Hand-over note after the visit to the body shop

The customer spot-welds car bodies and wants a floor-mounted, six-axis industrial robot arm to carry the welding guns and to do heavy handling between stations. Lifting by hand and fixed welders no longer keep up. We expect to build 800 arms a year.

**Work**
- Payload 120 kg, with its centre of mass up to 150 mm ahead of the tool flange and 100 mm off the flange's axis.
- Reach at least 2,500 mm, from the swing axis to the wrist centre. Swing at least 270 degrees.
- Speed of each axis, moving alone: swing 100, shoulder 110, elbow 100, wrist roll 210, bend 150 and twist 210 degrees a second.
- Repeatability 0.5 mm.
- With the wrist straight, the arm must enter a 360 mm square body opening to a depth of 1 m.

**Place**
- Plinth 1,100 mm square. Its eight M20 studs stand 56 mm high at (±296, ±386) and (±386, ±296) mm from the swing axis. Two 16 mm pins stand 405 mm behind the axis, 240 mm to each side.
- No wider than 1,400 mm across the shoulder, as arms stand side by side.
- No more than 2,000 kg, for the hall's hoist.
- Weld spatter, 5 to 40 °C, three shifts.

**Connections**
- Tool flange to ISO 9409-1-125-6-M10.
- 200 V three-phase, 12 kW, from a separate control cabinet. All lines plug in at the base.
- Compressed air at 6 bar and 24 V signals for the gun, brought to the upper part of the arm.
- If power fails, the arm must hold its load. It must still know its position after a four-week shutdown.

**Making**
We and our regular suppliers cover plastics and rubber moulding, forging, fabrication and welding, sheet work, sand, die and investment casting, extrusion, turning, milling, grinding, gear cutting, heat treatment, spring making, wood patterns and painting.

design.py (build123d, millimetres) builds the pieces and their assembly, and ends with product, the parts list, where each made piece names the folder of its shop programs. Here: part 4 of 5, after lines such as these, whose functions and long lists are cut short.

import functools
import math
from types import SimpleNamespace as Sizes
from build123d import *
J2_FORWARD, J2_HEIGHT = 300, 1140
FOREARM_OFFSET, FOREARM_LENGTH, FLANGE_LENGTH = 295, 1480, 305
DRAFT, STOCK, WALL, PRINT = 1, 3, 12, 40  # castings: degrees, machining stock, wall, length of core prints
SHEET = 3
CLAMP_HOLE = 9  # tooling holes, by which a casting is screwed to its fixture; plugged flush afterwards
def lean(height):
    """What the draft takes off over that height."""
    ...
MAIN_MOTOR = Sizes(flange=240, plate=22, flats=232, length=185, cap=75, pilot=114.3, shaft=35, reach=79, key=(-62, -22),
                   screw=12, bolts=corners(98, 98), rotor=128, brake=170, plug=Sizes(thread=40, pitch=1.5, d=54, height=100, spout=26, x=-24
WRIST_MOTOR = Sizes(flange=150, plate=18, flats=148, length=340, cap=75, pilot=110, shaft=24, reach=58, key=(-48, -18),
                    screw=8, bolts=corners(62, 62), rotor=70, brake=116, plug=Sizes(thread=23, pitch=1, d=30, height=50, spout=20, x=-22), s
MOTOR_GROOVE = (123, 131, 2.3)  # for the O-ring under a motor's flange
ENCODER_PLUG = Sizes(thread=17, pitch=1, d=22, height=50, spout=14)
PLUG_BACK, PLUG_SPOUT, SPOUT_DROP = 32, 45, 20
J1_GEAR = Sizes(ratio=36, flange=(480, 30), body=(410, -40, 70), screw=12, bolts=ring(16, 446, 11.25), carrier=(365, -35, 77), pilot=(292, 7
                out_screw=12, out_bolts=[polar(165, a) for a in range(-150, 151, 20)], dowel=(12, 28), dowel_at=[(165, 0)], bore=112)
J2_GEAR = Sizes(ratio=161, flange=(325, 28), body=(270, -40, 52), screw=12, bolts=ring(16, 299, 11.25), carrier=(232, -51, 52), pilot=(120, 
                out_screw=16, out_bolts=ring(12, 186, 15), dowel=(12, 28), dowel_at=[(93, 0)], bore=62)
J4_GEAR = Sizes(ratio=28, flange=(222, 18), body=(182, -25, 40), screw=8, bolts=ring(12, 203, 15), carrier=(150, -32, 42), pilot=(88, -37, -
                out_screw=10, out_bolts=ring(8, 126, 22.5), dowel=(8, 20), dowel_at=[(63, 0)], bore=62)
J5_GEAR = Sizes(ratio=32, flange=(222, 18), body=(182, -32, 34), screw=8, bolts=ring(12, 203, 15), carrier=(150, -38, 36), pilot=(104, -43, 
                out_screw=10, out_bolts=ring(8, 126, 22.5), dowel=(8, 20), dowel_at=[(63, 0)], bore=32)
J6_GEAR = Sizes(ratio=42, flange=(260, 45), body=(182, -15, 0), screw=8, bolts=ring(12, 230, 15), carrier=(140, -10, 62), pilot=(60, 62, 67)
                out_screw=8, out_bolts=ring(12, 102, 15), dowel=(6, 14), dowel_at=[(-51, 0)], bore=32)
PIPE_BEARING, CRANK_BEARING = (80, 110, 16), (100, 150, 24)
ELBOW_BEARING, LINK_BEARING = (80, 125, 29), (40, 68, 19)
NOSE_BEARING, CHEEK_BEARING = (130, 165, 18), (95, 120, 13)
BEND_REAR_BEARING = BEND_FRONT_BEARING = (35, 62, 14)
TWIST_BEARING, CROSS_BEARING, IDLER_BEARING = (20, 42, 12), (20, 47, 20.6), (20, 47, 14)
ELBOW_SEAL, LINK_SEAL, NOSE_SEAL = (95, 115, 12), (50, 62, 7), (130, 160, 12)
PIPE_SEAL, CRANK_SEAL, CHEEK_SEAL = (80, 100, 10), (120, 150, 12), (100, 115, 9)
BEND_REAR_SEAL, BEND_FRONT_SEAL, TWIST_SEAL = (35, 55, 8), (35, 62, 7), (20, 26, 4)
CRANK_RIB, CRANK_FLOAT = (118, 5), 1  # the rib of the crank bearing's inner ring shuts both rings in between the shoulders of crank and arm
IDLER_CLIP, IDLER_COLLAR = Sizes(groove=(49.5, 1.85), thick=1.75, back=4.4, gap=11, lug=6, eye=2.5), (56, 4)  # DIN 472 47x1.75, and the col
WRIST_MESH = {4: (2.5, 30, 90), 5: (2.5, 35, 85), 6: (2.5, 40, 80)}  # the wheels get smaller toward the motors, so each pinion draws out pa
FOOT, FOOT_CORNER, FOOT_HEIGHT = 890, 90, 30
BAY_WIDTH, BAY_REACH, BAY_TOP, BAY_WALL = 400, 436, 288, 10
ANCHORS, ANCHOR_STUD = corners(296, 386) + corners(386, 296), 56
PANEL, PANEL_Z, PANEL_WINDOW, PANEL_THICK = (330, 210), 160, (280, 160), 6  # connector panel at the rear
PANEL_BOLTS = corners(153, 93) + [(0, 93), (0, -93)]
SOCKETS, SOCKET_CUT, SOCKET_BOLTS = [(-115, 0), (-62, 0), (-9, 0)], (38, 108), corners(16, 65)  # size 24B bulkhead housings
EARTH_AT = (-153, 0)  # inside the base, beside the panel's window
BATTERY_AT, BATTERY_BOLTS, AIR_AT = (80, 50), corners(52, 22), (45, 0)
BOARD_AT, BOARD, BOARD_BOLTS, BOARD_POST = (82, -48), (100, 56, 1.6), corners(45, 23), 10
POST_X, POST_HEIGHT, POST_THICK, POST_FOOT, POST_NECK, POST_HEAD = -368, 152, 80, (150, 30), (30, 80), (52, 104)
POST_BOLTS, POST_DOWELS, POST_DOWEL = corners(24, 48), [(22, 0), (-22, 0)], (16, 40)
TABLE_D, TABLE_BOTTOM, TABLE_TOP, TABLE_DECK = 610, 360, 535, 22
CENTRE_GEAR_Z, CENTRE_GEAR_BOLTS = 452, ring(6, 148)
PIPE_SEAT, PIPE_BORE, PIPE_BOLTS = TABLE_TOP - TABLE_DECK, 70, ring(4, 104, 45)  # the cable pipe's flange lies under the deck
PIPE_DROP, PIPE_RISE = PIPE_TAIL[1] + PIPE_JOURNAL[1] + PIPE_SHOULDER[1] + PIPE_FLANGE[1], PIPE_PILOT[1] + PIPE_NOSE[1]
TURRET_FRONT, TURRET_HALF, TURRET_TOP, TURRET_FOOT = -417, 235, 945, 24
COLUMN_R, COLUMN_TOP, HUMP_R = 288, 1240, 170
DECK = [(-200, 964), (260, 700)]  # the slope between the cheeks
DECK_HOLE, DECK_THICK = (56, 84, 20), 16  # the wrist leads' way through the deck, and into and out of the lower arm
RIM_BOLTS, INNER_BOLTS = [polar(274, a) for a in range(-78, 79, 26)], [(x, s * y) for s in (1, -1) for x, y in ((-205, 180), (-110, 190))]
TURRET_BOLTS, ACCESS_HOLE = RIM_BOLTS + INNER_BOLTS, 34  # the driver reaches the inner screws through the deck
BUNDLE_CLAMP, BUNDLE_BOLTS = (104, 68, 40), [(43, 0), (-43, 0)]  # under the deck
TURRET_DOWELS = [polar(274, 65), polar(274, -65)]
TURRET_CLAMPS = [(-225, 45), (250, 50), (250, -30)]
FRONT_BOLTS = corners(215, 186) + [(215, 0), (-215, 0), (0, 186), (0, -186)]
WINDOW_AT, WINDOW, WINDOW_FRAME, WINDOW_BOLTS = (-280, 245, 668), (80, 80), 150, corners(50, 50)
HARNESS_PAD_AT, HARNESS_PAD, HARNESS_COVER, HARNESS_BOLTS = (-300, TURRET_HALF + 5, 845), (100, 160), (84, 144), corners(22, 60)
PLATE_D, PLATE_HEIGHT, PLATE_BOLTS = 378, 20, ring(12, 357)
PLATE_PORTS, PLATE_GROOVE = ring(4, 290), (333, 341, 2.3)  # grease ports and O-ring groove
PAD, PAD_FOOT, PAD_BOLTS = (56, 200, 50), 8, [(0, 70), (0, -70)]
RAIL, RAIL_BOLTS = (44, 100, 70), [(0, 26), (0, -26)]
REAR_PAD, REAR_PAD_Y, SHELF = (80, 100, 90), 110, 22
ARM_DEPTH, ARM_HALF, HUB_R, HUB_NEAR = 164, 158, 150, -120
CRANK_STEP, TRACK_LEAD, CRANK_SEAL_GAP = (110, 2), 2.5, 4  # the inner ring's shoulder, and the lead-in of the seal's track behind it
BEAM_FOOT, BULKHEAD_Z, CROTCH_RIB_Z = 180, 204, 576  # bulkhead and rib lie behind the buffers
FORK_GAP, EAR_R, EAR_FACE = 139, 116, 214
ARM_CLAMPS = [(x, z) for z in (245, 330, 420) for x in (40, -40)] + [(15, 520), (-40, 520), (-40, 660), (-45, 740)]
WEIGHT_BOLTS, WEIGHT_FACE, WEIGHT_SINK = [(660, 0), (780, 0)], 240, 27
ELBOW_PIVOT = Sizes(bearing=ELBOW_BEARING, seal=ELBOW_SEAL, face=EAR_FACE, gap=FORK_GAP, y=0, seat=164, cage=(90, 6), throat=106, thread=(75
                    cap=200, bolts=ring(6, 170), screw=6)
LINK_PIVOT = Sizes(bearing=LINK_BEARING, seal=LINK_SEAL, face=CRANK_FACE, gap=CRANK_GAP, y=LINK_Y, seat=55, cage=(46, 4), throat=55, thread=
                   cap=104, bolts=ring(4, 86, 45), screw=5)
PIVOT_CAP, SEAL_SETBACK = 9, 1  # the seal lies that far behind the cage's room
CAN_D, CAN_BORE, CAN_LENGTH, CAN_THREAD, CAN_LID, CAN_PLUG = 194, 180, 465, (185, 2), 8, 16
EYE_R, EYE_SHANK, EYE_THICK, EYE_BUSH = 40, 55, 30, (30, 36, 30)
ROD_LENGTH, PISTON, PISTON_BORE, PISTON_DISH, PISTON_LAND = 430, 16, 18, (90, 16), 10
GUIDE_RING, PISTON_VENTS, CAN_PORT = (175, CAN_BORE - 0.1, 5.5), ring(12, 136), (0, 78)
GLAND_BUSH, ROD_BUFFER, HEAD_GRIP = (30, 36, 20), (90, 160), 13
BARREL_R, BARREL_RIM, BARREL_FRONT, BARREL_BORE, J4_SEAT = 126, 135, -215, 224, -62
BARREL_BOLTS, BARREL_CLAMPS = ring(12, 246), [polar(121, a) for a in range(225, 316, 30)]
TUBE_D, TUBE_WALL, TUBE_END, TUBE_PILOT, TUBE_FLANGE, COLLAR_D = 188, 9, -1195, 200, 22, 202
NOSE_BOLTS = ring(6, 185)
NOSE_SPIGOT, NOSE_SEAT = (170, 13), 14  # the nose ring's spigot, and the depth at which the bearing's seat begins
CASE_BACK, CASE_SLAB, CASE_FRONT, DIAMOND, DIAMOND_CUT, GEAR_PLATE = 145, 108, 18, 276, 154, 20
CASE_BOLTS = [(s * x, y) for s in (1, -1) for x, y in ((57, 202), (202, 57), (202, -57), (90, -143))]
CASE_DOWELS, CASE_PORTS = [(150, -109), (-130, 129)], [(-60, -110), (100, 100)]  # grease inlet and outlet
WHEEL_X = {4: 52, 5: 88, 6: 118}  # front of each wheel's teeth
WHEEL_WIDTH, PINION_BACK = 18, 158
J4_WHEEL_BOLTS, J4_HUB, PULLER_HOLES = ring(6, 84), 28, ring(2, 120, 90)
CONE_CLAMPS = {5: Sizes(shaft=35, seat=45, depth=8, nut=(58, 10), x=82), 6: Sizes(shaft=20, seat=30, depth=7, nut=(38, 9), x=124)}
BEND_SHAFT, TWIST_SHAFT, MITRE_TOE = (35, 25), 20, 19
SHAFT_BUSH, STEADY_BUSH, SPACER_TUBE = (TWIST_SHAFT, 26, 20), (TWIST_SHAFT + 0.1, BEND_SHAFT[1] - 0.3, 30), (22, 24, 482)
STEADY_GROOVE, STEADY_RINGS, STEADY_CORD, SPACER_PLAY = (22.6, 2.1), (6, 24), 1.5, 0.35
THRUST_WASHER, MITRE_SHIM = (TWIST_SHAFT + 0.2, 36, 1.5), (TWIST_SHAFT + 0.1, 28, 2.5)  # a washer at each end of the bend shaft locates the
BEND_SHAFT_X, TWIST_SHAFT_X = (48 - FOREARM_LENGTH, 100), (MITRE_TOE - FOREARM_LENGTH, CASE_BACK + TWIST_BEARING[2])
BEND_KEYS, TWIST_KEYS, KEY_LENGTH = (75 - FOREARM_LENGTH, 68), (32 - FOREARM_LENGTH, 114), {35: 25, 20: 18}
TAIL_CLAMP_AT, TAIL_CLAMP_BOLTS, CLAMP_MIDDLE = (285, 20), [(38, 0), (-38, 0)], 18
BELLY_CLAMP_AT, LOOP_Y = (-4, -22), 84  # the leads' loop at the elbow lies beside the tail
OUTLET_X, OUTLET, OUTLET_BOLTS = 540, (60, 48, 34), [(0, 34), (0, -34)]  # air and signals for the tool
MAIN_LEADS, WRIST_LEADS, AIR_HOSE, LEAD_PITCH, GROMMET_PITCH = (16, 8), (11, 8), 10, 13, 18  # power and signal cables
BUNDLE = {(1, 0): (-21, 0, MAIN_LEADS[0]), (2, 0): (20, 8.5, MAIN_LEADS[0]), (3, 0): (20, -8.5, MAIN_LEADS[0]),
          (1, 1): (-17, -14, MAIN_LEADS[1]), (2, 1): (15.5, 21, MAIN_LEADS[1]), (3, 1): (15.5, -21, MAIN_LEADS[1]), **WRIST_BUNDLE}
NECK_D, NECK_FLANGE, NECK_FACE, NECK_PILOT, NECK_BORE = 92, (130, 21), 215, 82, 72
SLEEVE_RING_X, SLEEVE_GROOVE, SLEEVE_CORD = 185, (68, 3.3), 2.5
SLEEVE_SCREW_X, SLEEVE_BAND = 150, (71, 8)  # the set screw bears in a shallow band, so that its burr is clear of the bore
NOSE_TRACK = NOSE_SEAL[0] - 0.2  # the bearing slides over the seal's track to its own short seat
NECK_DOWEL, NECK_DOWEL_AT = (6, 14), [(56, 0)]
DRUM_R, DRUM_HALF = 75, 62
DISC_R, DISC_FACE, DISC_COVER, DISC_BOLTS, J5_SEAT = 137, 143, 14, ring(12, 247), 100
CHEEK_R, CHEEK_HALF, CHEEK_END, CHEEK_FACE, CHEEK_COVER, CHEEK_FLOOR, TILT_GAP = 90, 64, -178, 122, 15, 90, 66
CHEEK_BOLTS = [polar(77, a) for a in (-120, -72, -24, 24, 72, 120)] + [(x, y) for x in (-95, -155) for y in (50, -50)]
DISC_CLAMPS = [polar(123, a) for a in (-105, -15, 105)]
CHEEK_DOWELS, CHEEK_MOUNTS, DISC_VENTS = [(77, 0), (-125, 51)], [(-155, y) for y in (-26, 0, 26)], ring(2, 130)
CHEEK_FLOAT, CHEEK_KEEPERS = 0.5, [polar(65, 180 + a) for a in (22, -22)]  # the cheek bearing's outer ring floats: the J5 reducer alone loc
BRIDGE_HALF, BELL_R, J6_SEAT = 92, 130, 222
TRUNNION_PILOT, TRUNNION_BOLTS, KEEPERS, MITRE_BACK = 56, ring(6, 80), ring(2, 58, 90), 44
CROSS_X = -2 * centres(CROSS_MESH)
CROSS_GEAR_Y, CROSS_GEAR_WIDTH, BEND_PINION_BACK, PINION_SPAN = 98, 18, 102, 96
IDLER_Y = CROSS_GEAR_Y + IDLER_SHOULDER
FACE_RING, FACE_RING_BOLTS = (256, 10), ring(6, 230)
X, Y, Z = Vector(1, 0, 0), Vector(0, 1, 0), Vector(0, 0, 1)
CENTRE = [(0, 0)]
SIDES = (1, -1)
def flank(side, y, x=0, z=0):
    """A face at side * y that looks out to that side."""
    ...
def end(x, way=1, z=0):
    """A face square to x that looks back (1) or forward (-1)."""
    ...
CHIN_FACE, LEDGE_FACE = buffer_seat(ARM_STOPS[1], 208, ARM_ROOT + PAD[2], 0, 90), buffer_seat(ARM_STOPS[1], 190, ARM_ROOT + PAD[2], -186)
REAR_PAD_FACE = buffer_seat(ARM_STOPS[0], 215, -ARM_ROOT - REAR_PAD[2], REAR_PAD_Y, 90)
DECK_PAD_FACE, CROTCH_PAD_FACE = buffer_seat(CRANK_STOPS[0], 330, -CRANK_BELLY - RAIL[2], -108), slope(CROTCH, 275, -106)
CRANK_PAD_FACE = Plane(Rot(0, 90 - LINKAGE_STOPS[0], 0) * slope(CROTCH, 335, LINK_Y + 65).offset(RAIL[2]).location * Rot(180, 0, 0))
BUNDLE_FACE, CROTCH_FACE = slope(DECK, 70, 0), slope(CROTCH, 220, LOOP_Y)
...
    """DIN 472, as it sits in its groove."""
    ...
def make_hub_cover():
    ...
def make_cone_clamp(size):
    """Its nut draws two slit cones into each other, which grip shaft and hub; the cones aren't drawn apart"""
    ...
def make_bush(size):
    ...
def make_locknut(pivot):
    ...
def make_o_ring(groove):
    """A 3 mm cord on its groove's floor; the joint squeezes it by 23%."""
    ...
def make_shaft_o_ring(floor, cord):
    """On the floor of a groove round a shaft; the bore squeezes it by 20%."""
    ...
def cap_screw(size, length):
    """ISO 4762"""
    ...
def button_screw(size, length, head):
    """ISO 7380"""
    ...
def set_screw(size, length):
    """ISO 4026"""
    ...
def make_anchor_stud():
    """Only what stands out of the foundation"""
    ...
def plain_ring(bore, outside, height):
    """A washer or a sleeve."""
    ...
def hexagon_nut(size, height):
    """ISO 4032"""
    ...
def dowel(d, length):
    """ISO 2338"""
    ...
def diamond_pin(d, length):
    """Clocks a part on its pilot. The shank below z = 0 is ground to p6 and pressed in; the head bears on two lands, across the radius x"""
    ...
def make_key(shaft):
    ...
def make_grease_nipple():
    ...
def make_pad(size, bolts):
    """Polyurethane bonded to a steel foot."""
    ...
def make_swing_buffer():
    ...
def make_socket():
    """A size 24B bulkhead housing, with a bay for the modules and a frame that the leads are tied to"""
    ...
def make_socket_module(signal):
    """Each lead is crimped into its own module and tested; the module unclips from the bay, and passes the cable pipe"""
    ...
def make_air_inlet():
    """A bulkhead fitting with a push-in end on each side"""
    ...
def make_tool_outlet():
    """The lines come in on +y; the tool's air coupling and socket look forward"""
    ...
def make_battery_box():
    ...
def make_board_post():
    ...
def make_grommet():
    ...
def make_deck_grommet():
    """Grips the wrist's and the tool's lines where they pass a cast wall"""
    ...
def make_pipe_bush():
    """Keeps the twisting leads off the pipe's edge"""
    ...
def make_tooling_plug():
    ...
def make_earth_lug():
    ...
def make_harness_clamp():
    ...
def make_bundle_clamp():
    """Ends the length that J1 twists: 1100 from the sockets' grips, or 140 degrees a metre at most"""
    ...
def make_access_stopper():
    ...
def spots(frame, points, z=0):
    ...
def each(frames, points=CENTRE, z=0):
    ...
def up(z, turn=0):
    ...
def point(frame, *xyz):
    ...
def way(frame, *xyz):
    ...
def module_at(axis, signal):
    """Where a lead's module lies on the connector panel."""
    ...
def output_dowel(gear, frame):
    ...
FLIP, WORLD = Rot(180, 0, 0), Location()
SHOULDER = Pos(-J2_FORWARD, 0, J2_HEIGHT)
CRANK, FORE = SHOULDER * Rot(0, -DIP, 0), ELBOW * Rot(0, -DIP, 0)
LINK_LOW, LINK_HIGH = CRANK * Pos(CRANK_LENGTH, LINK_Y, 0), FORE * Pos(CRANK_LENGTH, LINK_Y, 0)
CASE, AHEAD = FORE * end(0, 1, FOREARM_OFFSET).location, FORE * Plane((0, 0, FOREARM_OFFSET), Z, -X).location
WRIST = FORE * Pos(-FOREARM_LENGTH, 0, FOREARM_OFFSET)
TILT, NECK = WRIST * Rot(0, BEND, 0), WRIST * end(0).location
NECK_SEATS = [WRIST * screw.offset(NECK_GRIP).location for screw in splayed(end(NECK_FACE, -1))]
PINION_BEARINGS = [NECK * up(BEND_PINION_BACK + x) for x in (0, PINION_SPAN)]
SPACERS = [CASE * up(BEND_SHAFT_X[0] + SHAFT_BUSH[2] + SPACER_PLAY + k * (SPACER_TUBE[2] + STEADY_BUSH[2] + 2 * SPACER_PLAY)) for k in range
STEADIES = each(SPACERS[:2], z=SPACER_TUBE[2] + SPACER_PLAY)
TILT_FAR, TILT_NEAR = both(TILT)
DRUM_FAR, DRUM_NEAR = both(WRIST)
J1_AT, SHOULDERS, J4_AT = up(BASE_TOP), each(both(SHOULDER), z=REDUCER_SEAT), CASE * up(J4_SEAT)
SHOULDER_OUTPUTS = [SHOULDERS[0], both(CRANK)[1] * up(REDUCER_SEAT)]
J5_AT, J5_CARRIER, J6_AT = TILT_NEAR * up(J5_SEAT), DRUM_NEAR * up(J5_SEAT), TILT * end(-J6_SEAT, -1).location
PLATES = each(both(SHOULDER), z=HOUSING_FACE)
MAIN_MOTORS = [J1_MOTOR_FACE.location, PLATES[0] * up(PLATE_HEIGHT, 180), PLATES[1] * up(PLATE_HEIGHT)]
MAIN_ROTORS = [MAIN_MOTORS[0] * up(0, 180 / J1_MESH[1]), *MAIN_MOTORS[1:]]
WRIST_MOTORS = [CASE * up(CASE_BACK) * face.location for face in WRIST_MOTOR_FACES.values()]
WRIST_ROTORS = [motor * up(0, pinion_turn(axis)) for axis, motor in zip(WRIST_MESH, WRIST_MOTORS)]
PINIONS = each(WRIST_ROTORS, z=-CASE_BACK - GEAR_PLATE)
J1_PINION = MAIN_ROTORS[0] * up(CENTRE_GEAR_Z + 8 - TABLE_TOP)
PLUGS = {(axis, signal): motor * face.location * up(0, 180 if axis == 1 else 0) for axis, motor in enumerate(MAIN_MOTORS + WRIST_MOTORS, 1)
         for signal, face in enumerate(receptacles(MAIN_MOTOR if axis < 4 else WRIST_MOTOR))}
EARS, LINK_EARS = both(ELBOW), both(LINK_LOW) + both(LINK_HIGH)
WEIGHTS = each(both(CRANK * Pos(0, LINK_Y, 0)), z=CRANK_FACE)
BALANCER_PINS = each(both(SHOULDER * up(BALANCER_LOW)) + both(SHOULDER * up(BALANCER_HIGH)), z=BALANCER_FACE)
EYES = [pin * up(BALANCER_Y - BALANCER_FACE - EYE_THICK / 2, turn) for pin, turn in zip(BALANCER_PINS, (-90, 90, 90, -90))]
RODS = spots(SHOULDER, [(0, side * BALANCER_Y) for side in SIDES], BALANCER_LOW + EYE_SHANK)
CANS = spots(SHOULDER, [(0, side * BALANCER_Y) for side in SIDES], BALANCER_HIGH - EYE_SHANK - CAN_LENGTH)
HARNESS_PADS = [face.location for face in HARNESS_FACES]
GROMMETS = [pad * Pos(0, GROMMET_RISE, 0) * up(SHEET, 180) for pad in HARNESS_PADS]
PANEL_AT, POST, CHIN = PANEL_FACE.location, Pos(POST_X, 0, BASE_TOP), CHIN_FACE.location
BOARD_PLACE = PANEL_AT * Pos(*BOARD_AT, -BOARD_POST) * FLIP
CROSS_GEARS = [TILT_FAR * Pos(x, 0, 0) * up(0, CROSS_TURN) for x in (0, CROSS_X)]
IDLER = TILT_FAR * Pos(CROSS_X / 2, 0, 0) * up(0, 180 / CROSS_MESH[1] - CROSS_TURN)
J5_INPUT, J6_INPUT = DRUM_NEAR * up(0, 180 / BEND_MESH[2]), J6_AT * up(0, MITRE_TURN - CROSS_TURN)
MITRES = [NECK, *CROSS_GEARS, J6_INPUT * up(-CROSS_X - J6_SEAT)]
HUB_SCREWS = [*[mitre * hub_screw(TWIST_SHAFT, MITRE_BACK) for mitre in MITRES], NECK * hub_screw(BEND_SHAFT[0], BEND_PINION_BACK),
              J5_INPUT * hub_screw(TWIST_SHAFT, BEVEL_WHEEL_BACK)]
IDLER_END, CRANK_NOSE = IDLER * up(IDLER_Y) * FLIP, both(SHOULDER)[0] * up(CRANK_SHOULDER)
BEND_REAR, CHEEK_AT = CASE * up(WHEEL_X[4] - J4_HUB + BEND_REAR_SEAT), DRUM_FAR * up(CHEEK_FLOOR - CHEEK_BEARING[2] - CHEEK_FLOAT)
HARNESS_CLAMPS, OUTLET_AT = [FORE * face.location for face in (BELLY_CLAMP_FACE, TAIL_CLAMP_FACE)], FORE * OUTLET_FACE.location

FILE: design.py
DECK_GROMMETS = [Pos(-J2_FORWARD, 0, DECK[0][1]), SHOULDER * up(BULKHEAD_Z + DECK_THICK), SHOULDER * CROTCH_FACE.location * up(0, -90)]
BUNDLE_AT, DECK_FALL = BUNDLE_FACE.location * up(-DECK_THICK), (DECK[0][1] - DECK[1][1]) / (DECK[1][0] - DECK[0][0])
STOPPERS = [Pos(x, y, DECK[0][1] - max(x - DECK[0][0], 0) * DECK_FALL) for x, y in INNER_BOLTS]
EARTH = PANEL_AT * Pos(*EARTH_AT, -BAY_WALL - lean(STOCK + PRINT)) * Rot(0, 180, 0)
PADS = [CRANK * CRANK_PAD_FACE.location, SHOULDER * CROTCH_PAD_FACE.location, DECK_PAD_FACE.location, LEDGE_FACE.location, REAR_PAD_FACE.location]
NIPPLES = [*each(PLATES, PLATE_PORTS, PLATE_HEIGHT), TILT_NEAR * up(DISC_FACE + DISC_COVER), TILT_FAR * up(CHEEK_FACE + CHEEK_COVER),
           *spots(CASE, CASE_PORTS, CASE_BACK + GEAR_PLATE), TABLE_PORT_FACES[0].offset(0.2).location]
GREASE_PLUGS = [TABLE_PORT_FACES[1].location, WRIST * DRUM_PORT.location, TILT * BELL_PORT.location, *spots(TILT_NEAR, DISC_VENTS, DISC_FACE + DISC_COVER),
                J6_AT * up(J6_GEAR.pilot[2]), *each(CANS, [CAN_PORT], CAN_LENGTH)]
TURRET_FLANKS = [TURRET_HALF + 5] + [math.sqrt(COLUMN_R ** 2 - (J2_FORWARD - x + CLAMP_HOLE / 2) ** 2) for x, _ in TURRET_CLAMPS[1:]]
TOOLING = {"Turret-1": (SHOULDER, list(zip(TURRET_CLAMPS, TURRET_FLANKS))), "Lower arm-1": (SHOULDER, [(p, ARM_HALF) for p in ARM_CLAMPS])}
TOOLING_PLUGS = [(host, side, frame * flank(side, y, *p).location) for host, (frame, holes) in TOOLING.items() for side in SIDES for p, y in holes]
TOOLING_PLUGS += [("Tilting body-1", 1, TILT * flank(1, -TILT_GAP, *p).location) for p in DISC_CLAMPS]


def many(piece, places):
    return [place * piece for place in places]


def copies(name, count, first=1):
    return [f"{name}-{k}" for k in range(first, first + count)]


def tooling_plugs(host, sides=SIDES):
    return [f"Tooling plug-{k}" for k, plug in enumerate(TOOLING_PLUGS, 1) if plug[0] == host and plug[1] in sides]


def put(names, frame=WORLD, travel=60, along=(0, 0, 1)):
    return {"put": [names] if isinstance(names, str) else names, "from": way(frame, *along), "travel": travel}


def steer(name, frame, *moves):
    return {"put": [name], "path": [[round(v * math.hypot(*move), 3) for v in way(frame, *move)] for move in moves]}


def sprung(*names):
    """Rings that are stretched or wrapped into their grooves."""
    return {"put": list(names), "in_place": "wound"}


def group(name, first, steps, frame, travel):
    return [{"group": name, "steps": [{"put": first}, *steps]}, put("@" + name, frame, travel)]


def plugging(host):
    return [put(tooling_plugs(host, [side]), WORLD, 140, (0, side, 0)) for side in SIDES]


def screw_on(name, frame, first):
    return [put(name, frame), put(copies("Harness clamp screw", 2, first), frame)]


def lock(k):
    """Sets a bevel gear's screw."""
    return put(f"Hub set screw-{k}", HUB_SCREWS[k - 1], 20)


def rings(name, k=1):
    return [f"{name} inner ring-{k}", f"{name} outer ring-{k}"]


def reducer(name, k=1):
    return [f"{name} reducer {part}-{k}" for part in ("case", "output", "input")]


def motor_steps(kind, k, frame, pinion=()):
    parts = [f"{kind} motor {part}-{k}" for part in ("stator", "rotor", "brake", "encoder")]
    cap = [put(f"{kind} encoder cap-{k}", frame, 90), put(copies(f"{kind} cap screw", 3, 3 * k - 2), frame)]
    return [*group(f"{kind.lower()} motor {k}", parts, cap + list(pinion), frame, 140), put(copies(f"{kind} motor screw", 4, 4 * k - 3), frame)]


def motor_frame(kind, k):
    """All of a motor that doesn't turn."""
    return ([f"{kind} {part}-{k}" for part in ("motor stator", "motor brake", "motor encoder", "encoder cap")]
            + copies(f"{kind} cap screw", 3, 3 * k - 2) + copies(f"{kind} motor screw", 4, 4 * k - 3) + [f"{kind} motor plug-{k}", f"Encoder plug-{k if kind == 'Main' else k + 3}"])


def ear_steps(kind, k, frame, cap, screws):
    return [put(f"{kind} sleeve-{k}", frame, 100), put(f"{kind} seal-{k}", frame, 80), put(rings(f"{kind} bearing", k), frame), put(f"{kind} locknut-{k}", frame), put(cap, frame),
            put(copies(f"{kind} cap screw", screws, screws * (k - 1) + 1), frame)]


def balancer_steps(k):
    """It goes on with the arm upright and a split collar between eye and gland, which comes free when the arm leans."""
    pin, low, high = BALANCER_PINS[k - 1], k, k + 2
    head = group(f"balancer head {k}", [f"Balancer head-{k}"], [put(f"Balancer eye-{high}"), put(f"Balancer head screw-{k}", FLIP), put(f"Balancer bush-{high}", pin)], WORLD, 60)
    gland = group(f"balancer gland {k}", [f"Balancer gland-{k}"], [put(f"Gland bush-{k}")], FLIP, 120)
    steps = [put(f"Rod buffer-{k}", travel=220), put(f"Balancer piston-{k}"), put(f"Piston nut-{k}"), sprung(f"Piston guide ring-{k}"),
             *[put(f"Balancer {kind} spring-{k}", FLIP, 500) for kind in ("inner", "outer")], *gland, put(f"Balancer can-{k}", WORLD, 480), *head,
             put(f"Balancer eye-{low}", FLIP), put(f"Balancer bush-{low}", pin), put(f"Grease plug-{k + 6}")]
    return [put([f"Balancer pin-{low}", f"Balancer pin-{high}"], pin), *group(f"balancer {k}", [f"Balancer rod-{k}"], steps, pin, 200),
            put([f"Balancer cap-{low}", f"Balancer cap-{high}"], pin), put([f"Balancer cap screw-{low}", f"Balancer cap screw-{high}"], pin)]


def hinge(name, on, moves, frame, axis=(0, 0, 1), **more):
    return {"name": name, "type": "hinge", "on": on, "moves": moves, "at": point(frame, 0, 0, 0), "axis": way(frame, *axis), **more}


def via(body, frame, place, heading):
    return [body, point(frame, *place), way(frame, *heading)]


def stations(body, frame, sideways, *points):
    """Cross-sections of the bundle at points (place, heading): z along it, y as near to sideways as it can lie."""
    return [(body, frame * Plane(place, Vector(sideways).cross(Vector(heading)), heading).location) for place, heading in points]


def gripped(body, grommet):
    return stations(body, grommet, Y, ((0, 0, -DECK_THICK - 5), Z), ((0, 0, 5), Z))


TO_TURRET = [*stations("base", WORLD, Y, ((130, 0, PANEL_Z), -X), ((0, 0, PANEL_Z + 130), Z)), *stations("turret", WORLD, Y, ((0, 0, 735), Z)),
             *stations("turret", BUNDLE_AT, X, *[((0, y, -BUNDLE_CLAMP[1] / 2), Y) for y in (-130, 22)])]
TO_TAIL = [*stations("turret", WORLD, Y, ((-255, 0, 898), (-1, 0, -0.05))), *gripped("turret", DECK_GROMMETS[0]), *gripped("lower arm", DECK_GROMMETS[1]),
           *stations("lower arm", SHOULDER, Y, ((-44, LOOP_Y, CROTCH_RIB_Z + WALL), Z)), *gripped("lower arm", DECK_GROMMETS[2]),
           *stations("lower arm", SHOULDER, Y, ((140, LOOP_Y, 850), Z)),  # this bow pays out the 90 that the elbow's whole range asks for
           *stations("forearm", FORE, (-1, 1, 0), ((12, 62, -122), (-0.5, -0.7, 0.5))),
           *stations("forearm", HARNESS_CLAMPS[0], Y, ((-22, 0, CLAMP_MIDDLE), X), ((22, 0, CLAMP_MIDDLE), X)),
           *stations("forearm", FORE, -Y, ((56, -100, -102), X), ((150, -45, -64), (0.6, 0.8, 0.1))),
           *stations("forearm", HARNESS_CLAMPS[1], Y, ((-30, 0, CLAMP_MIDDLE), X), ((50, 0, CLAMP_MIDDLE), X))]
ROUND_TAIL = stations("forearm", FORE, -Y, ((440, 20, -62), X), ((570, 95, -72), (1, 0.7, 0.2)), ((668, 185, 110), (0.2, 0.25, 1)))


def lead(axis, signal):
    """One line from the base's panel to a motor's plug, or to the tool's outlet."""
    x, y, d = BUNDLE[axis, signal]
    start = (*AIR_AT, -8) if (axis, signal) == (7, 0) else (*module_at(axis, signal), PANEL_THICK - 18)
    trunk = TO_TURRET + TO_TAIL * (axis > 3) + ROUND_TAIL * (3 < axis < 7)
    path = [via("base", PANEL_AT, start, (0, 0, -1)), *[via(body, frame, (x, y, 0), (0, 0, 1)) for body, frame in trunk]]
    if axis == 1:
        path.append(via("turret", WORLD, (-270, -30, 862) if signal else (-300, 15, 862), (-1, 0, -0.6)))
    elif axis < 4:
        side = SIDES[axis - 2]
        path.append(via("turret", WORLD, (-240 + 14 * signal, side * (52 + 8 * signal), 932), (-0.75, side, 0)))
        path += [via("turret", GROMMETS[axis - 2], ((0.5 - signal) * GROMMET_PITCH, 0, z), (0, 0, 1)) for z in (-20, 10)]
    elif axis == 7:
        path += [via("forearm", FORE, (440, 105 - x, -20), (0.7, 0.5, 0.6)), via("forearm", FORE, (OUTLET_X - 30, 100 - x, 100), (0.4, -0.4, 0.8)),
                 via("forearm", OUTLET_AT, (2 * x, OUTLET[1] / 2, CLAMP_MIDDLE), (0, -1, 0))]
    elif axis > 4:
        path.append(via("forearm", FORE, (690 - x, 130 - y, 260 + 100 * (axis - 5)), (0, -1, 0.6 + 1.4 * (axis - 5))))
    if axis < 7:
        plug = ENCODER_PLUG if signal else (MAIN_MOTOR if axis < 4 else WRIST_MOTOR).plug
        path.append(via("turret" if axis < 4 else "forearm", PLUGS[axis, signal], (PLUG_SPOUT, 0, plug.height - SPOUT_DROP), (-1, 0, 0)))
    return {"d": d, "finish": "black rubber", "through": path}


if __name__ == "__main__":
    assembly = Compound(children=[
        WORLD * make_base(),  # Base-1
        *many(plain_ring(21, 37, 3), spots(WORLD, ANCHORS, FOOT_HEIGHT)),  # Anchor washer
        *many(make_anchor_stud(), spots(WORLD, ANCHORS)),  # Anchor stud
        *many(hexagon_nut(20, 18), spots(WORLD, ANCHORS, FOOT_HEIGHT + 3)),  # Anchor nut
        POST * end(-POST_THICK / 2).location * make_stop_post(),  # Stop post-1
        *many(cap_screw(16, 60), spots(POST, POST_BOLTS, POST_FOOT[1])),  # Stop post screw
        *many(dowel(*POST_DOWEL), spots(POST, POST_DOWELS, -POST_DOWEL[1] / 2)),  # Stop post dowel
        EARTH * make_earth_lug(),  # Earth lug-1
        EARTH * up(1) * cap_screw(6, 10),  # Earth screw-1
        PANEL_AT * make_connector_panel(),  # Connector panel-1
        *many(button_screw(6, 16, 10.5), spots(PANEL_AT, PANEL_BOLTS, PANEL_THICK)),  # Panel screw
        *many(make_socket(), spots(PANEL_AT, SOCKETS, PANEL_THICK)),  # Harness socket
        *many(make_socket_module(0), spots(PANEL_AT, [module_at(axis, 0) for axis in range(1, 7)], PANEL_THICK)),  # Power module
        *many(make_socket_module(1), spots(PANEL_AT, [module_at(axis, 1) for axis in range(1, 8)], PANEL_THICK)),  # Signal module
        PANEL_AT * Pos(*AIR_AT, PANEL_THICK) * make_air_inlet(),  # Air inlet-1
        PANEL_AT * Pos(*BATTERY_AT, PANEL_THICK) * make_battery_box(),  # Battery box-1
        *many(cap_screw(4, 10), spots(PANEL_AT, SOCKET_SCREWS + moved(BATTERY_BOLTS, BATTERY_AT), PANEL_THICK + 4)),  # Socket screw
        *many(make_board_post(), spots(BOARD_PLACE, BOARD_BOLTS, -BOARD_POST)),  # Board post
        BOARD_PLACE * make_battery_board(),  # Battery board-1
        *many(cap_screw(3, 6), spots(BOARD_PLACE, BOARD_BOLTS, BOARD[2])),  # Board screw
        J1_AT * make_reducer_case(J1_GEAR),  # J1 reducer case-1
        J1_AT * make_reducer_output(J1_GEAR),  # J1 reducer output-1
        J1_AT * make_j1_reducer_input(),  # J1 reducer input-1
        *many(cap_screw(12, 55), spots(J1_AT, J1_GEAR.bolts, J1_GEAR.flange[1])),  # J1 case screw
        up(CENTRE_GEAR_Z) * make_centre_gear(),  # Centre gear-1
        *many(cap_screw(8, 45), spots(WORLD, CENTRE_GEAR_BOLTS, CENTRE_GEAR_Z + 36)),  # Centre gear screw
        up(CENTRE_GEAR_Z + 29) * make_inner_ring(PIPE_BEARING),  # Pipe bearing inner ring-1
        up(CENTRE_GEAR_Z + 29) * make_outer_ring(PIPE_BEARING),  # Pipe bearing outer ring-1
        up(CENTRE_GEAR_Z + 27) * FLIP * make_lip_seal(PIPE_SEAL),  # Pipe seal-1
        *many(diamond_pin(*J1_GEAR.dowel), [output_dowel(J1_GEAR, J1_AT), *[output_dowel(J2_GEAR, frame) for frame in SHOULDER_OUTPUTS]]),  # Main output dowel
        WORLD * make_swing_table(),  # Swing table-1
        *many(cap_screw(12, 100), spots(WORLD, J1_GEAR.out_bolts, TABLE_TOP - 21)),  # Table screw
        *many(make_swing_buffer(), [face.location for face in LUG_FACES]),  # Swing buffer
        up(PIPE_SEAT) * make_cable_pipe(),  # Cable pipe-1
        *many(cap_screw(5, 25), spots(WORLD, PIPE_BOLTS, TABLE_TOP - 6)),  # Pipe screw
        *many(make_pipe_bush(), [up(PIPE_SEAT + PIPE_RISE), up(PIPE_SEAT - PIPE_DROP) * FLIP]),  # Pipe bush
        J1_PINION * make_j1_pinion(),  # J1 pinion-1
        *many(set_screw(8, 10), [J1_PINION * end(-27.5, -1, 51).location] + [p * end(-22, -1, PINION_BACK - 9).location for p in PINIONS]),  # Pinion set screw
        *many(make_motor_stator(MAIN_MOTOR), MAIN_MOTORS),  # Main motor stator
        *many(make_motor_rotor(MAIN_MOTOR), MAIN_ROTORS),  # Main motor rotor
        *many(make_motor_brake(MAIN_MOTOR), MAIN_MOTORS),  # Main motor brake
        *many(make_motor_encoder(MAIN_MOTOR), MAIN_MOTORS),  # Main motor encoder
        *many(make_main_encoder_cap(), each(MAIN_MOTORS, z=MAIN_MOTOR.length)),  # Main encoder cap
        *many(button_screw(4, 10, 7.6), each(MAIN_MOTORS, MAIN_MOTOR.cap_bolts, MAIN_MOTOR.length + MAIN_MOTOR.cap)),  # Main cap screw
        *many(cap_screw(12, 40), each(MAIN_MOTORS, MAIN_MOTOR.bolts, MAIN_MOTOR.plate)),  # Main motor screw
        *many(make_plug(MAIN_MOTOR.plug), [PLUGS[axis, 0] for axis in (1, 2, 3)]),  # Main motor plug
        *many(make_plug(ENCODER_PLUG), [PLUGS[axis, 1] for axis in range(1, 7)]),  # Encoder plug
        WORLD * make_turret(),  # Turret-1
        *many(dowel(12, 40), spots(WORLD, TURRET_DOWELS, TABLE_TOP - 20)),  # Turret dowel
        *many(cap_screw(16, 45), spots(WORLD, TURRET_BOLTS, TABLE_TOP + TURRET_FOOT)),  # Turret screw
        FRONT_FACE.location * make_front_cover(),  # Front cover-1
        *many(button_screw(6, 12, 10.5), spots(FRONT_FACE.location, FRONT_BOLTS, SHEET)),  # Front cover screw
        WINDOW_FACE.location * make_window_cover(),  # Window cover-1
        *many(button_screw(6, 12, 10.5), spots(WINDOW_FACE.location, WINDOW_BOLTS, SHEET)),  # Window screw
        *many(make_harness_cover(), [pad * half for pad in HARNESS_PADS for half in (WORLD, up(SHEET, 180) * FLIP)]),  # Harness cover
        *many(button_screw(6, 12, 10.5), each(HARNESS_PADS, HARNESS_BOLTS, SHEET)),  # Harness cover screw
        *many(make_grommet(), GROMMETS),  # Grommet
        *many(make_deck_grommet(), DECK_GROMMETS),  # Deck grommet
        *many(make_access_stopper(), STOPPERS),  # Access stopper
        BUNDLE_AT * make_bundle_clamp(),  # Bundle clamp-1
        *many(cap_screw(6, 30), spots(BUNDLE_AT, BUNDLE_BOLTS, DECK_THICK)),  # Bundle clamp screw
        *many(make_tooling_plug(), [place for *_, place in TOOLING_PLUGS]),  # Tooling plug

        CHIN * make_pad(PAD, PAD_BOLTS),  # Shoulder buffer-1
        *many(make_pad(RAIL, RAIL_BOLTS), PADS[:2]),  # Linkage buffer
        *many(make_pad(RAIL, RAIL_BOLTS), PADS[2:4]),  # Crank buffer
        PADS[4] * make_pad(REAR_PAD, RAIL_BOLTS),  # Rear buffer-1
        *many(cap_screw(8, 20), spots(CHIN, PAD_BOLTS, PAD_FOOT) + each(PADS, RAIL_BOLTS, PAD_FOOT)),  # Buffer screw
        *many(make_reducer_case(J2_GEAR), SHOULDERS),  # Shoulder reducer case
        *many(make_reducer_output(J2_GEAR), SHOULDER_OUTPUTS),  # Shoulder reducer output
        *many(make_shoulder_reducer_input(), [SHOULDERS[0] * up(0, 180), SHOULDERS[1]]),  # Shoulder reducer input
        *many(cap_screw(12, 50), each(SHOULDERS, J2_GEAR.bolts, J2_GEAR.flange[1])),  # Shoulder case screw
        *many(cap_screw(16, 110), each(SHOULDER_OUTPUTS, J2_GEAR.out_bolts, J2_GEAR.carrier[2] - 17)),  # Shoulder output screw
        *many(make_motor_plate(), PLATES),  # Motor plate
        *many(make_o_ring(PLATE_GROOVE), PLATES),  # Plate O-ring
        *many(make_o_ring(MOTOR_GROOVE), [motor * FLIP for motor in MAIN_MOTORS[1:] + WRIST_MOTORS]),  # Motor O-ring
        *many(cap_screw(8, 25), each(PLATES, PLATE_BOLTS, PLATE_HEIGHT - 9)),  # Motor plate screw
        *many(make_grease_nipple(), NIPPLES),  # Grease nipple
        *many(set_screw(10, 8), GREASE_PLUGS),  # Grease plug
        SHOULDER * make_lower_arm(),  # Lower arm-1
        CRANK_NOSE * make_inner_ring(CRANK_BEARING, CRANK_RIB),  # Crank bearing inner ring-1
        CRANK_NOSE * up(CRANK_FLOAT) * make_outer_ring(CRANK_BEARING, CRANK_RIB[1]),  # Crank bearing outer ring-1
        CRANK_NOSE * up(-CRANK_SEAL_GAP) * FLIP * make_lip_seal(CRANK_SEAL),  # Crank seal-1
        CRANK_NOSE * up(CRANK_BEARING[2] + 3) * make_hub_cover(),  # Hub cover-1
        CRANK * make_crank(),  # Crank-1
        WEIGHTS[0] * make_far_counterweight(),  # Far counterweight-1
        WEIGHTS[1] * make_near_counterweight(),  # Near counterweight-1
        *many(cap_screw(20, 200), spots(WEIGHTS[0], WEIGHT_BOLTS, weight_height(1) - WEIGHT_SINK)),  # Far weight screw
        *many(cap_screw(20, 120), spots(WEIGHTS[1], WEIGHT_BOLTS, weight_height(-1) - WEIGHT_SINK)),  # Near weight screw
        Pos(LINK_LOW.position) * make_rear_link(),  # Rear link-1
        *many(make_link_pin(), LINK_EARS[::2]),  # Link pin
        *many(make_link_sleeve(), LINK_EARS),  # Link sleeve
        *many(make_lip_seal(LINK_SEAL), [ear * up(seal_face(LINK_PIVOT)) * FLIP for ear in LINK_EARS]),  # Link seal
        *many(make_inner_ring(LINK_BEARING), each(LINK_EARS, z=LINK_PIVOT.seat)),  # Link bearing inner ring
        *many(make_outer_ring(LINK_BEARING), each(LINK_EARS, z=LINK_PIVOT.seat)),  # Link bearing outer ring
        *many(make_locknut(LINK_PIVOT), each(LINK_EARS, z=LINK_PIVOT.seat + LINK_BEARING[2])),  # Link locknut
        *many(make_link_cap(), each(LINK_EARS[1::2], z=LINK_PIVOT.face)),  # Link cap
        *many(make_link_cap(), each(LINK_EARS[::2], z=LINK_PIVOT.face)),  # Far link cap
        *many(cap_screw(5, 12), each(LINK_EARS, LINK_PIVOT.bolts, LINK_PIVOT.face + PIVOT_CAP - 5)),  # Link cap screw
        EARS[0] * make_elbow_pin(),  # Elbow pin-1
        *many(make_elbow_sleeve(), EARS),  # Elbow sleeve
        *many(make_lip_seal(ELBOW_SEAL), [ear * up(seal_face(ELBOW_PIVOT)) * FLIP for ear in EARS]),  # Elbow seal
        *many(make_inner_ring(ELBOW_BEARING), each(EARS, z=ELBOW_PIVOT.seat)),  # Elbow bearing inner ring
        *many(make_outer_ring(ELBOW_BEARING), each(EARS, z=ELBOW_PIVOT.seat)),  # Elbow bearing outer ring
        *many(make_locknut(ELBOW_PIVOT), each(EARS, z=ELBOW_PIVOT.seat + ELBOW_BEARING[2])),  # Elbow locknut
        *many(make_elbow_cap(), each(EARS, z=EAR_FACE)),  # Elbow cap
        *many(cap_screw(6, 12), each(EARS, ELBOW_PIVOT.bolts, EAR_FACE + PIVOT_CAP - 6)),  # Elbow cap screw
        *many(make_balancer_pin(), BALANCER_PINS),  # Balancer pin
        *many(make_balancer_eye(), EYES),  # Balancer eye
        *many(make_bush(EYE_BUSH), EYES),  # Balancer bush
        *many(make_bush(GLAND_BUSH), CANS),  # Gland bush
        *many(make_balancer_cap(), each(BALANCER_PINS, z=EYE_THICK + 5.5)),  # Balancer cap
        *many(cap_screw(8, 16), each(BALANCER_PINS, z=EYE_THICK + 8.5)),  # Balancer cap screw
        *many(make_balancer_rod(), RODS),  # Balancer rod
        *many(plain_ring(EYE_BUSH[0] - 0.5, *ROD_BUFFER), each(RODS, z=ROD_LENGTH - ROD_BUFFER[1])),  # Rod buffer
        *many(make_balancer_piston(), each(RODS, z=ROD_LENGTH)),  # Balancer piston
        *many(plain_ring(*GUIDE_RING), each(RODS, z=ROD_LENGTH + PISTON + PISTON_DISH[1] - (PISTON_LAND + GUIDE_RING[2]) / 2)),  # Piston guide ring
        *many(hexagon_nut(16, 14.8), each(RODS, z=ROD_LENGTH + PISTON)),  # Piston nut
        *many(make_balancer_outer_spring(), each(CANS, z=GLAND_BUSH[2])),  # Balancer outer spring
        *many(make_balancer_inner_spring(), each(CANS, z=GLAND_BUSH[2])),  # Balancer inner spring
        *many(make_balancer_gland(), CANS),  # Balancer gland
        *many(make_balancer_can(), each(CANS, z=CAN_LID)),  # Balancer can
        *many(make_balancer_head(), [can * up(CAN_LENGTH) * FLIP for can in CANS]),  # Balancer head
        *many(cap_screw(16, 30), [can * up(CAN_LENGTH - HEAD_GRIP) * FLIP for can in CANS]),  # Balancer head screw
        FORE * make_elbow_housing(),  # Elbow housing-1
        *many(make_harness_clamp(), HARNESS_CLAMPS),  # Harness clamp
        OUTLET_AT * make_tool_outlet(),  # Tool outlet-1
        *many(button_screw(6, 12, 10.5), each(HARNESS_CLAMPS, TAIL_CLAMP_BOLTS, 4) + spots(OUTLET_AT, OUTLET_BOLTS, 4)),  # Harness clamp screw
        J4_AT * make_reducer_case(J4_GEAR),  # J4 reducer case-1
        J4_AT * make_reducer_output(J4_GEAR),  # J4 reducer output-1
        J4_AT * make_j4_reducer_input(),  # J4 reducer input-1
        *many(cap_screw(8, 35), spots(J4_AT, J4_GEAR.bolts, J4_GEAR.flange[1])),  # J4 case screw
        J4_AT * up(J4_GEAR.carrier[1]) * FLIP * make_roll_flange(),  # Roll flange-1
        *many(cap_screw(10, 80), spots(J4_AT, J4_GEAR.out_bolts, J4_GEAR.carrier[2] - 11)),  # Roll flange screw
        *many(diamond_pin(*J4_GEAR.dowel), [output_dowel(J4_GEAR, J4_AT), output_dowel(J5_GEAR, J5_CARRIER)]),  # Wrist output dowel
        CASE * make_roll_tube(),  # Roll tube-1
        NECK * up(NECK_FACE) * make_roll_nose(),  # Roll nose-1
        AHEAD * up(-BARREL_FRONT) * make_forearm(),  # Forearm-1
        *many(cap_screw(10, 40), spots(AHEAD, BARREL_BOLTS, TUBE_FLANGE - BARREL_FRONT)),  # Forearm screw
        CASE * up(TUBE_END + NOSE_SEAT) * make_inner_ring(NOSE_BEARING),  # Nose bearing inner ring-1
        CASE * up(TUBE_END + NOSE_SEAT) * make_outer_ring(NOSE_BEARING),  # Nose bearing outer ring-1
        CASE * up(TUBE_END + NOSE_SEAL[2]) * FLIP * make_lip_seal((NOSE_TRACK, *NOSE_SEAL[1:])),  # Nose seal-1
        AHEAD * up(-TUBE_END) * make_nose_ring(),  # Nose ring-1
        *many(cap_screw(5, 16), spots(AHEAD, NOSE_BOLTS, 5 - TUBE_END)),  # Nose ring screw
        CASE * make_gear_case(),  # Gear case-1
        *many(cap_screw(8, 35), spots(CASE, BARREL_BOLTS, CASE_FRONT)),  # Gear case screw
        CASE * up(CASE_BACK) * make_gear_plate(),  # Gear plate-1
        *many(dowel(8, 28), spots(CASE, CASE_DOWELS, CASE_BACK - 14)),  # Gear plate dowel
        *many(cap_screw(8, 25), spots(CASE, CASE_BOLTS, CASE_BACK + GEAR_PLATE - 9)),  # Gear plate screw
        CASE * up(WHEEL_X[4]) * make_j4_wheel(),  # J4 wheel-1
        *many(cap_screw(6, 50), spots(CASE, J4_WHEEL_BOLTS, WHEEL_X[4] + WHEEL_WIDTH - 7)),  # J4 wheel screw
        CASE * up(WHEEL_X[5]) * make_j5_wheel(),  # J5 wheel-1
        CASE * up(WHEEL_X[6]) * make_j6_wheel(),  # J6 wheel-1
        CASE * up(CONE_CLAMPS[5].x) * make_cone_clamp(CONE_CLAMPS[5]),  # J5 cone clamp-1
        CASE * up(CONE_CLAMPS[6].x) * make_cone_clamp(CONE_CLAMPS[6]),  # J6 cone clamp-1
        PINIONS[0] * make_j4_pinion(),  # J4 pinion-1
        PINIONS[1] * make_j5_pinion(),  # J5 pinion-1
        PINIONS[2] * make_j6_pinion(),  # J6 pinion-1
        *many(make_motor_stator(WRIST_MOTOR), WRIST_MOTORS),  # Wrist motor stator
        *many(make_motor_rotor(WRIST_MOTOR), WRIST_ROTORS),  # Wrist motor rotor
        *many(make_motor_brake(WRIST_MOTOR), WRIST_MOTORS),  # Wrist motor brake
        *many(make_motor_encoder(WRIST_MOTOR), WRIST_MOTORS),  # Wrist motor encoder
        *many(make_wrist_encoder_cap(), each(WRIST_MOTORS, z=WRIST_MOTOR.length)),  # Wrist encoder cap
        *many(button_screw(4, 10, 7.6), each(WRIST_MOTORS, WRIST_MOTOR.cap_bolts, WRIST_MOTOR.length + WRIST_MOTOR.cap)),  # Wrist cap screw
        *many(cap_screw(8, 30), each(WRIST_MOTORS, WRIST_MOTOR.bolts, WRIST_MOTOR.plate)),  # Wrist motor screw
        *many(make_plug(WRIST_MOTOR.plug), [PLUGS[axis, 0] for axis in WRIST_MESH]),  # Wrist motor plug
        CASE * make_bend_shaft(),  # Bend shaft-1
        CASE * make_twist_shaft(),  # Twist shaft-1
        *many(make_key(BEND_SHAFT[0]), [CASE * key_face(BEND_SHAFT[0], z).location for z in BEND_KEYS]),  # Bend key
        *many(make_key(TWIST_SHAFT), [CASE * key_face(TWIST_SHAFT, TWIST_KEYS[1]).location] + [m * key_face(TWIST_SHAFT, TWIST_KEYS[0] + FOREARM_LENGTH).location for m in MITRES[:3]]),  # Twist key
        CASE * up(BEND_SHAFT_X[0]) * make_bush(SHAFT_BUSH),  # Shaft bush-1
        *many(make_steady_bush(), STEADIES),  # Steady bush
        *many(make_shaft_o_ring(STEADY_GROOVE[0], STEADY_CORD), [bush * up(z) for bush in STEADIES for z in STEADY_RINGS]),  # Steady O-ring
        *many(make_spacer_tube(), SPACERS),  # Spacer tube
        *many(plain_ring(*THRUST_WASHER), [CASE * up(x) for x in (BEND_SHAFT_X[0] - THRUST_WASHER[2], BEND_SHAFT_X[1])]),  # Thrust washer
        NECK * up(MITRE_BACK) * plain_ring(*MITRE_SHIM),  # Mitre shim-1
        NECK * make_thrust_sleeve(),  # Thrust sleeve-1
        NECK * up(SLEEVE_RING_X) * make_shaft_o_ring(SLEEVE_GROOVE[0], SLEEVE_CORD),  # Sleeve O-ring-1
        WRIST * SLEEVE_SCREW_FACE.offset(10 - (NECK_D - SLEEVE_BAND[0]) / 2).location * set_screw(6, 10),  # Sleeve set screw-1
        BEND_REAR * make_inner_ring(BEND_REAR_BEARING),  # Bend rear bearing inner ring-1
        BEND_REAR * make_outer_ring(BEND_REAR_BEARING),  # Bend rear bearing outer ring-1
        BEND_REAR * up(-1) * FLIP * make_lip_seal(BEND_REAR_SEAL),  # Bend rear seal-1
        NECK * up(BEND_PINION_BACK + PINION_SPAN + BEND_FRONT_BEARING[2] + 2) * make_lip_seal(BEND_FRONT_SEAL),  # Bend front seal-1
        CASE * up(BEND_SHAFT_X[1]) * FLIP * make_lip_seal(TWIST_SEAL),  # Twist seal-1
        *many(make_inner_ring(BEND_FRONT_BEARING), PINION_BEARINGS),  # Bend front bearing inner ring
        *many(make_outer_ring(BEND_FRONT_BEARING), PINION_BEARINGS),  # Bend front bearing outer ring
        CASE * up(CASE_BACK) * make_inner_ring(TWIST_BEARING),  # Twist bearing inner ring-1
        CASE * up(CASE_BACK) * make_outer_ring(TWIST_BEARING),  # Twist bearing outer ring-1
        WRIST * make_wrist_housing(),  # Wrist housing-1
        *many(cap_screw(10, 35), NECK_SEATS),  # Neck screw
        *many(diamond_pin(*NECK_DOWEL), [NECK * Pos(*NECK_DOWEL_AT[0], NECK_FACE) * FLIP, output_dowel(J6_GEAR, J6_AT)]),  # Flange dowel
        NECK * make_bevel_pinion(),  # Bevel pinion-1
        J5_INPUT * make_bevel_wheel(),  # Bevel wheel-1
        *many(make_mitre_gear(), MITRES),  # Mitre gear
        *many(set_screw(5, 5), HUB_SCREWS),  # Hub set screw
        *many(make_mitre_spacer(), CROSS_GEARS),  # Mitre spacer
        TILT * make_tilting_body(),  # Tilting body-1
        J5_AT * make_reducer_case(J5_GEAR),  # J5 reducer case-1
        J5_CARRIER * make_reducer_output(J5_GEAR),  # J5 reducer output-1
        J5_INPUT * up(J5_SEAT) * make_j5_reducer_input(),  # J5 reducer input-1
        *many(cap_screw(8, 35), spots(J5_AT, J5_GEAR.bolts, J5_GEAR.flange[1])),  # J5 case screw
        *many(cap_screw(10, 80), spots(J5_CARRIER, J5_GEAR.out_bolts, J5_GEAR.carrier[2] - 11)),  # J5 output screw
        TILT_NEAR * up(DISC_FACE) * make_wrist_disc_cover(),  # Wrist disc cover-1
        *many(cap_screw(6, 20), spots(TILT_NEAR, DISC_BOLTS, DISC_FACE + DISC_COVER - 7)),  # Disc cover screw
        DRUM_FAR * up(DRUM_HALF) * make_wrist_trunnion(),  # Wrist trunnion-1
        *many(cap_screw(6, 30), spots(DRUM_FAR, TRUNNION_BOLTS, CHEEK_FLOOR - 7)),  # Trunnion screw
        CHEEK_AT * make_inner_ring(CHEEK_BEARING),  # Cheek bearing inner ring-1
        CHEEK_AT * make_outer_ring(CHEEK_BEARING),  # Cheek bearing outer ring-1
        CHEEK_AT * up(-CHEEK_FLOAT) * FLIP * make_lip_seal(CHEEK_SEAL),  # Cheek seal-1
        *many(make_inner_ring(CROSS_BEARING), each(CROSS_GEARS, z=CHEEK_FLOOR - CROSS_BEARING[2])),  # Cross bearing inner ring
        *many(make_outer_ring(CROSS_BEARING), each(CROSS_GEARS, z=CHEEK_FLOOR - CROSS_BEARING[2])),  # Cross bearing outer ring
        *many(button_screw(5, 10, 15), each([DRUM_FAR, TILT_FAR * Pos(CROSS_X, 0, 0)], KEEPERS, CHEEK_FLOOR) + spots(TILT_FAR, CHEEK_KEEPERS, CHEEK_FLOOR)),  # Bearing keeper screw
        *many(make_cross_gear(), CROSS_GEARS),  # Cross gear
        IDLER * up(CROSS_GEAR_Y) * make_idler_gear(),  # Idler gear-1
        IDLER * make_idler_pin(),  # Idler pin-1
        IDLER * up(IDLER_Y) * make_inner_ring(IDLER_BEARING),  # Idler bearing inner ring-1
        IDLER * up(IDLER_Y) * make_outer_ring(IDLER_BEARING),  # Idler bearing outer ring-1
        IDLER * up(IDLER_Y + IDLER_BEARING[2]) * make_circlip(IDLER_CLIP),  # Idler circlip-1
        IDLER_END * plain_ring(6.4, 25, 1.5),  # Idler washer-1
        IDLER_END * up(1.5) * button_screw(6, 12, 10.5),  # Idler screw-1
        TILT_FAR * up(CHEEK_FACE) * make_wrist_side_cover(),  # Wrist side cover-1
        *many(dowel(6, 24), spots(TILT_FAR, CHEEK_DOWELS, CHEEK_FACE - 11)),  # Side cover dowel
        *many(cap_screw(6, 20), spots(TILT_FAR, CHEEK_BOLTS, CHEEK_FACE + CHEEK_COVER - 7)),  # Side cover screw
        J6_AT * make_reducer_case(J6_GEAR),  # J6 reducer case-1
        J6_AT * make_reducer_output(J6_GEAR),  # J6 reducer output-1
        J6_INPUT * make_j6_reducer_input(),  # J6 reducer input-1
        *many(cap_screw(8, 50), spots(J6_AT, J6_GEAR.bolts, J6_GEAR.flange[1] - 10)),  # J6 case screw
        J6_AT * up(J6_GEAR.flange[1]) * make_face_ring(),  # Face ring-1
        *many(cap_screw(5, 12), spots(J6_AT, FACE_RING_BOLTS, J6_GEAR.flange[1] + 5)),  # Face ring screw
        J6_AT * up(J6_GEAR.carrier[2]) * make_tool_flange(),  # Tool flange-1
        *many(cap_screw(8, 30), spots(J6_AT, J6_GEAR.out_bolts, FLANGE_LENGTH - J6_SEAT - 9)),  # Tool flange screw
    ])

    YELLOW, GREY, BLACK, RED = "#f7cf0a paint", "#8e8d92 paint", "#1c1a1a paint", "#d3101c plastic"
    IRON, DUCTILE, CAST_ALU, ALU = "cast iron", "ductile iron", "aluminium A356", "aluminium 6061-T6"
    C45, ALLOY, GEAR_STEEL, S355, S235, SHAFTING = "steel C45", "alloy steel 42CrMo4", "case-hardening steel 16MnCr5", "structural steel S355", "mild steel S235", "hardened shaft steel"
    # The shop can neither grind gear flanks, age A356 to T6 nor peen springs: the maker sends these out, and the routes end without them
    MADE = {
        "Base": (IRON, GREY), "Stop post": (S355, GREY), "Connector panel": (S235, GREY), "Battery board": ("FR4", "green plastic"),
        "Centre gear": (GEAR_STEEL, "steel"), "J1 pinion": (GEAR_STEEL, "steel"), "Swing table": (IRON, YELLOW), "Cable pipe": (C45, "blackened steel"),
        "Turret": (DUCTILE, YELLOW), "Front cover": (S235, YELLOW), "Window cover": (S235, BLACK), "Harness cover": (S235, YELLOW), "Motor plate": (CAST_ALU, YELLOW),
        "Main encoder cap": ("ABS V0", RED), "Wrist encoder cap": ("ABS V0", RED), "Lower arm": (DUCTILE, YELLOW), "Crank": (DUCTILE, YELLOW),
        "Far counterweight": ("cast steel", YELLOW), "Near counterweight": ("cast steel", YELLOW), "Rear link": (DUCTILE, YELLOW),
        "Link pin": (ALLOY, "steel"), "Elbow pin": (ALLOY, "steel"), "Link cap": (ALU, BLACK), "Elbow cap": (ALU, BLACK),
        "Balancer pin": (ALLOY, "blackened steel"), "Balancer eye": (S355, YELLOW), "Balancer cap": (C45, BLACK), "Balancer rod": (SHAFTING, "steel"),
        "Balancer piston": (DUCTILE, "steel"), **{f"Balancer {kind} spring": ("spring steel", "blackened steel") for kind in ("outer", "inner")}, "Balancer gland": (ALU, YELLOW),
        "Balancer can": (S355, YELLOW), "Balancer head": (ALU, YELLOW), "Elbow housing": (CAST_ALU, YELLOW), "Forearm": (CAST_ALU, YELLOW),
        "Nose ring": (ALU, YELLOW), "Roll flange": (S355, "steel"), "Roll tube": (S355, "steel"), "Roll nose": (S355, YELLOW), "Gear case": (CAST_ALU, YELLOW), "Gear plate": (ALU, YELLOW),
        **{f"J{k} {gear}": (GEAR_STEEL, "steel") for k in (4, 5, 6) for gear in ("wheel", "pinion")},
        "Bend shaft": (SHAFTING, "steel"), "Twist shaft": (SHAFTING, "steel"), "Wrist housing": (DUCTILE, YELLOW), "Tilting body": (CAST_ALU, YELLOW),
        "Wrist disc cover": (ALU, YELLOW), "Wrist side cover": (ALU, YELLOW), "Wrist trunnion": (ALLOY, "steel"), "Cross gear": (GEAR_STEEL, "steel"),
        "Idler gear": (GEAR_STEEL, "steel"), "Idler pin": (ALLOY, "steel"), "Face ring": (ALU, GREY), "Tool flange": (C45, "zinc steel"),
        "Steady bush": ("sintered bronze", "bronze"), "Spacer tube": (S235, "steel"), "Thrust sleeve": (S355, "steel"), "Mitre spacer": (C45, "steel"),
        "Elbow sleeve": (C45, "steel"), "Link sleeve": (C45, "steel"),
    }
    PLANNED_THREADS = {
        "Balancer can": [t for z in (5, CAN_LENGTH - 2 * CAN_LID - CAN_PLUG - 7) for t in threads(CAN_THREAD[0], CENTRE, z, z + CAN_PLUG + 2, False, CAN_THREAD[1])],
        "Balancer gland": threads(CAN_THREAD[0], CENTRE, CAN_LID + 4, CAN_LID + CAN_PLUG, True, CAN_THREAD[1]),
        "Balancer head": threads(CAN_THREAD[0], CENTRE, CAN_LID + 4, CAN_LID + CAN_PLUG, True, CAN_THREAD[1]),
        "Balancer rod": threads(16, CENTRE, -20, 0, True) + threads(16, CENTRE, ROD_LENGTH + PISTON - 4, ROD_LENGTH + PISTON + 18, True),
        "Balancer eye": [{"male": False, "d": 16, "pitch": 2, "from": [EYE_SHANK, 0, EYE_THICK / 2], "to": [EYE_SHANK - 24, 0, EYE_THICK / 2]}],
    }
    # Screws in metal, set screws, the piston nuts and the balancers' threads go in with a thread lock that also seals; grease nipples with thread sealant.
    # Cap screws of the reducers, turret, stop post, neck and tool flange are class 12.9: M8 37, M10 73, M12 128, M16 318 N m (in aluminium: M8 25, M10 45).
    # Flat joints round grease that have no O-ring get flange sealant. Each gear room is greased with its outlet open: a second nipple at the shoulders and
    # the gear case, a plug in the table's skirt, under the wrist's drum (J5), and under the bell and in the middle of the tool flange (J6).
    SCREWS = {
        "blackened steel": {"Stop post": "16x60", "Socket": "4x10", "Board": "3x6", "J1 case": "12x55", "Centre gear": "8x45", "Table": "12x100", "Pipe": "5x25",
                            "Main motor": "12x40", "Buffer": "8x20", "Shoulder case": "12x50", "Shoulder output": "16x110", "Link cap": "5x12", "Elbow cap": "6x12",
                            "Balancer cap": "8x16", "Balancer head": "16x30", "J4 case": "8x35", "Roll flange": "10x80", "Gear case": "8x35", "Gear plate": "8x25",
                            "J4 wheel": "6x50", "Wrist motor": "8x30", "Neck": "10x35", "J5 case": "8x35", "J5 output": "10x80", "Trunnion": "6x30",
                            "J6 case": "8x50", "Face ring": "5x12", "Bundle clamp": "6x30"},
        YELLOW: {"Turret": "16x45", "Motor plate": "8x25", "Far weight": "20x200", "Near weight": "20x120", "Forearm": "10x40",
                 "Disc cover": "6x20", "Side cover": "6x20", "Nose ring": "5x16"},
        "zinc steel": {"Tool flange": "8x30", "Earth": "6x10"},
    }
    BEARINGS = {  # name, grams
        "Pipe": ("ball bearing 61916 80x110x16", 380), "Crank": ("cylindrical roller bearing NJ1020 C5 100x150x24", 1450),
        "Elbow": ("taper roller bearing 32016X 80x125x29", 1290), "Link": ("taper roller bearing 32008X 40x68x19", 280),
        "Nose": ("sealed ball bearing 61826-2RS C3 130x165x18", 930), "Cheek": ("ball bearing 61819 C3 95x120x13", 300),
        "Bend rear": ("ball bearing 6007 35x62x14", 150), "Bend front": ("ball bearing 6007 35x62x14", 150),
        "Twist": ("ball bearing 6004 20x42x12", 69),
        "Cross": ("double-row angular contact ball bearing 3204 20x47x20.6", 160), "Idler": ("ball bearing 6204 20x47x14", 110),
    }

    def bought(name, material, finish, grams, **more):
        return {"bought": name, "material": material, "finish": finish, "grams": grams, **more}
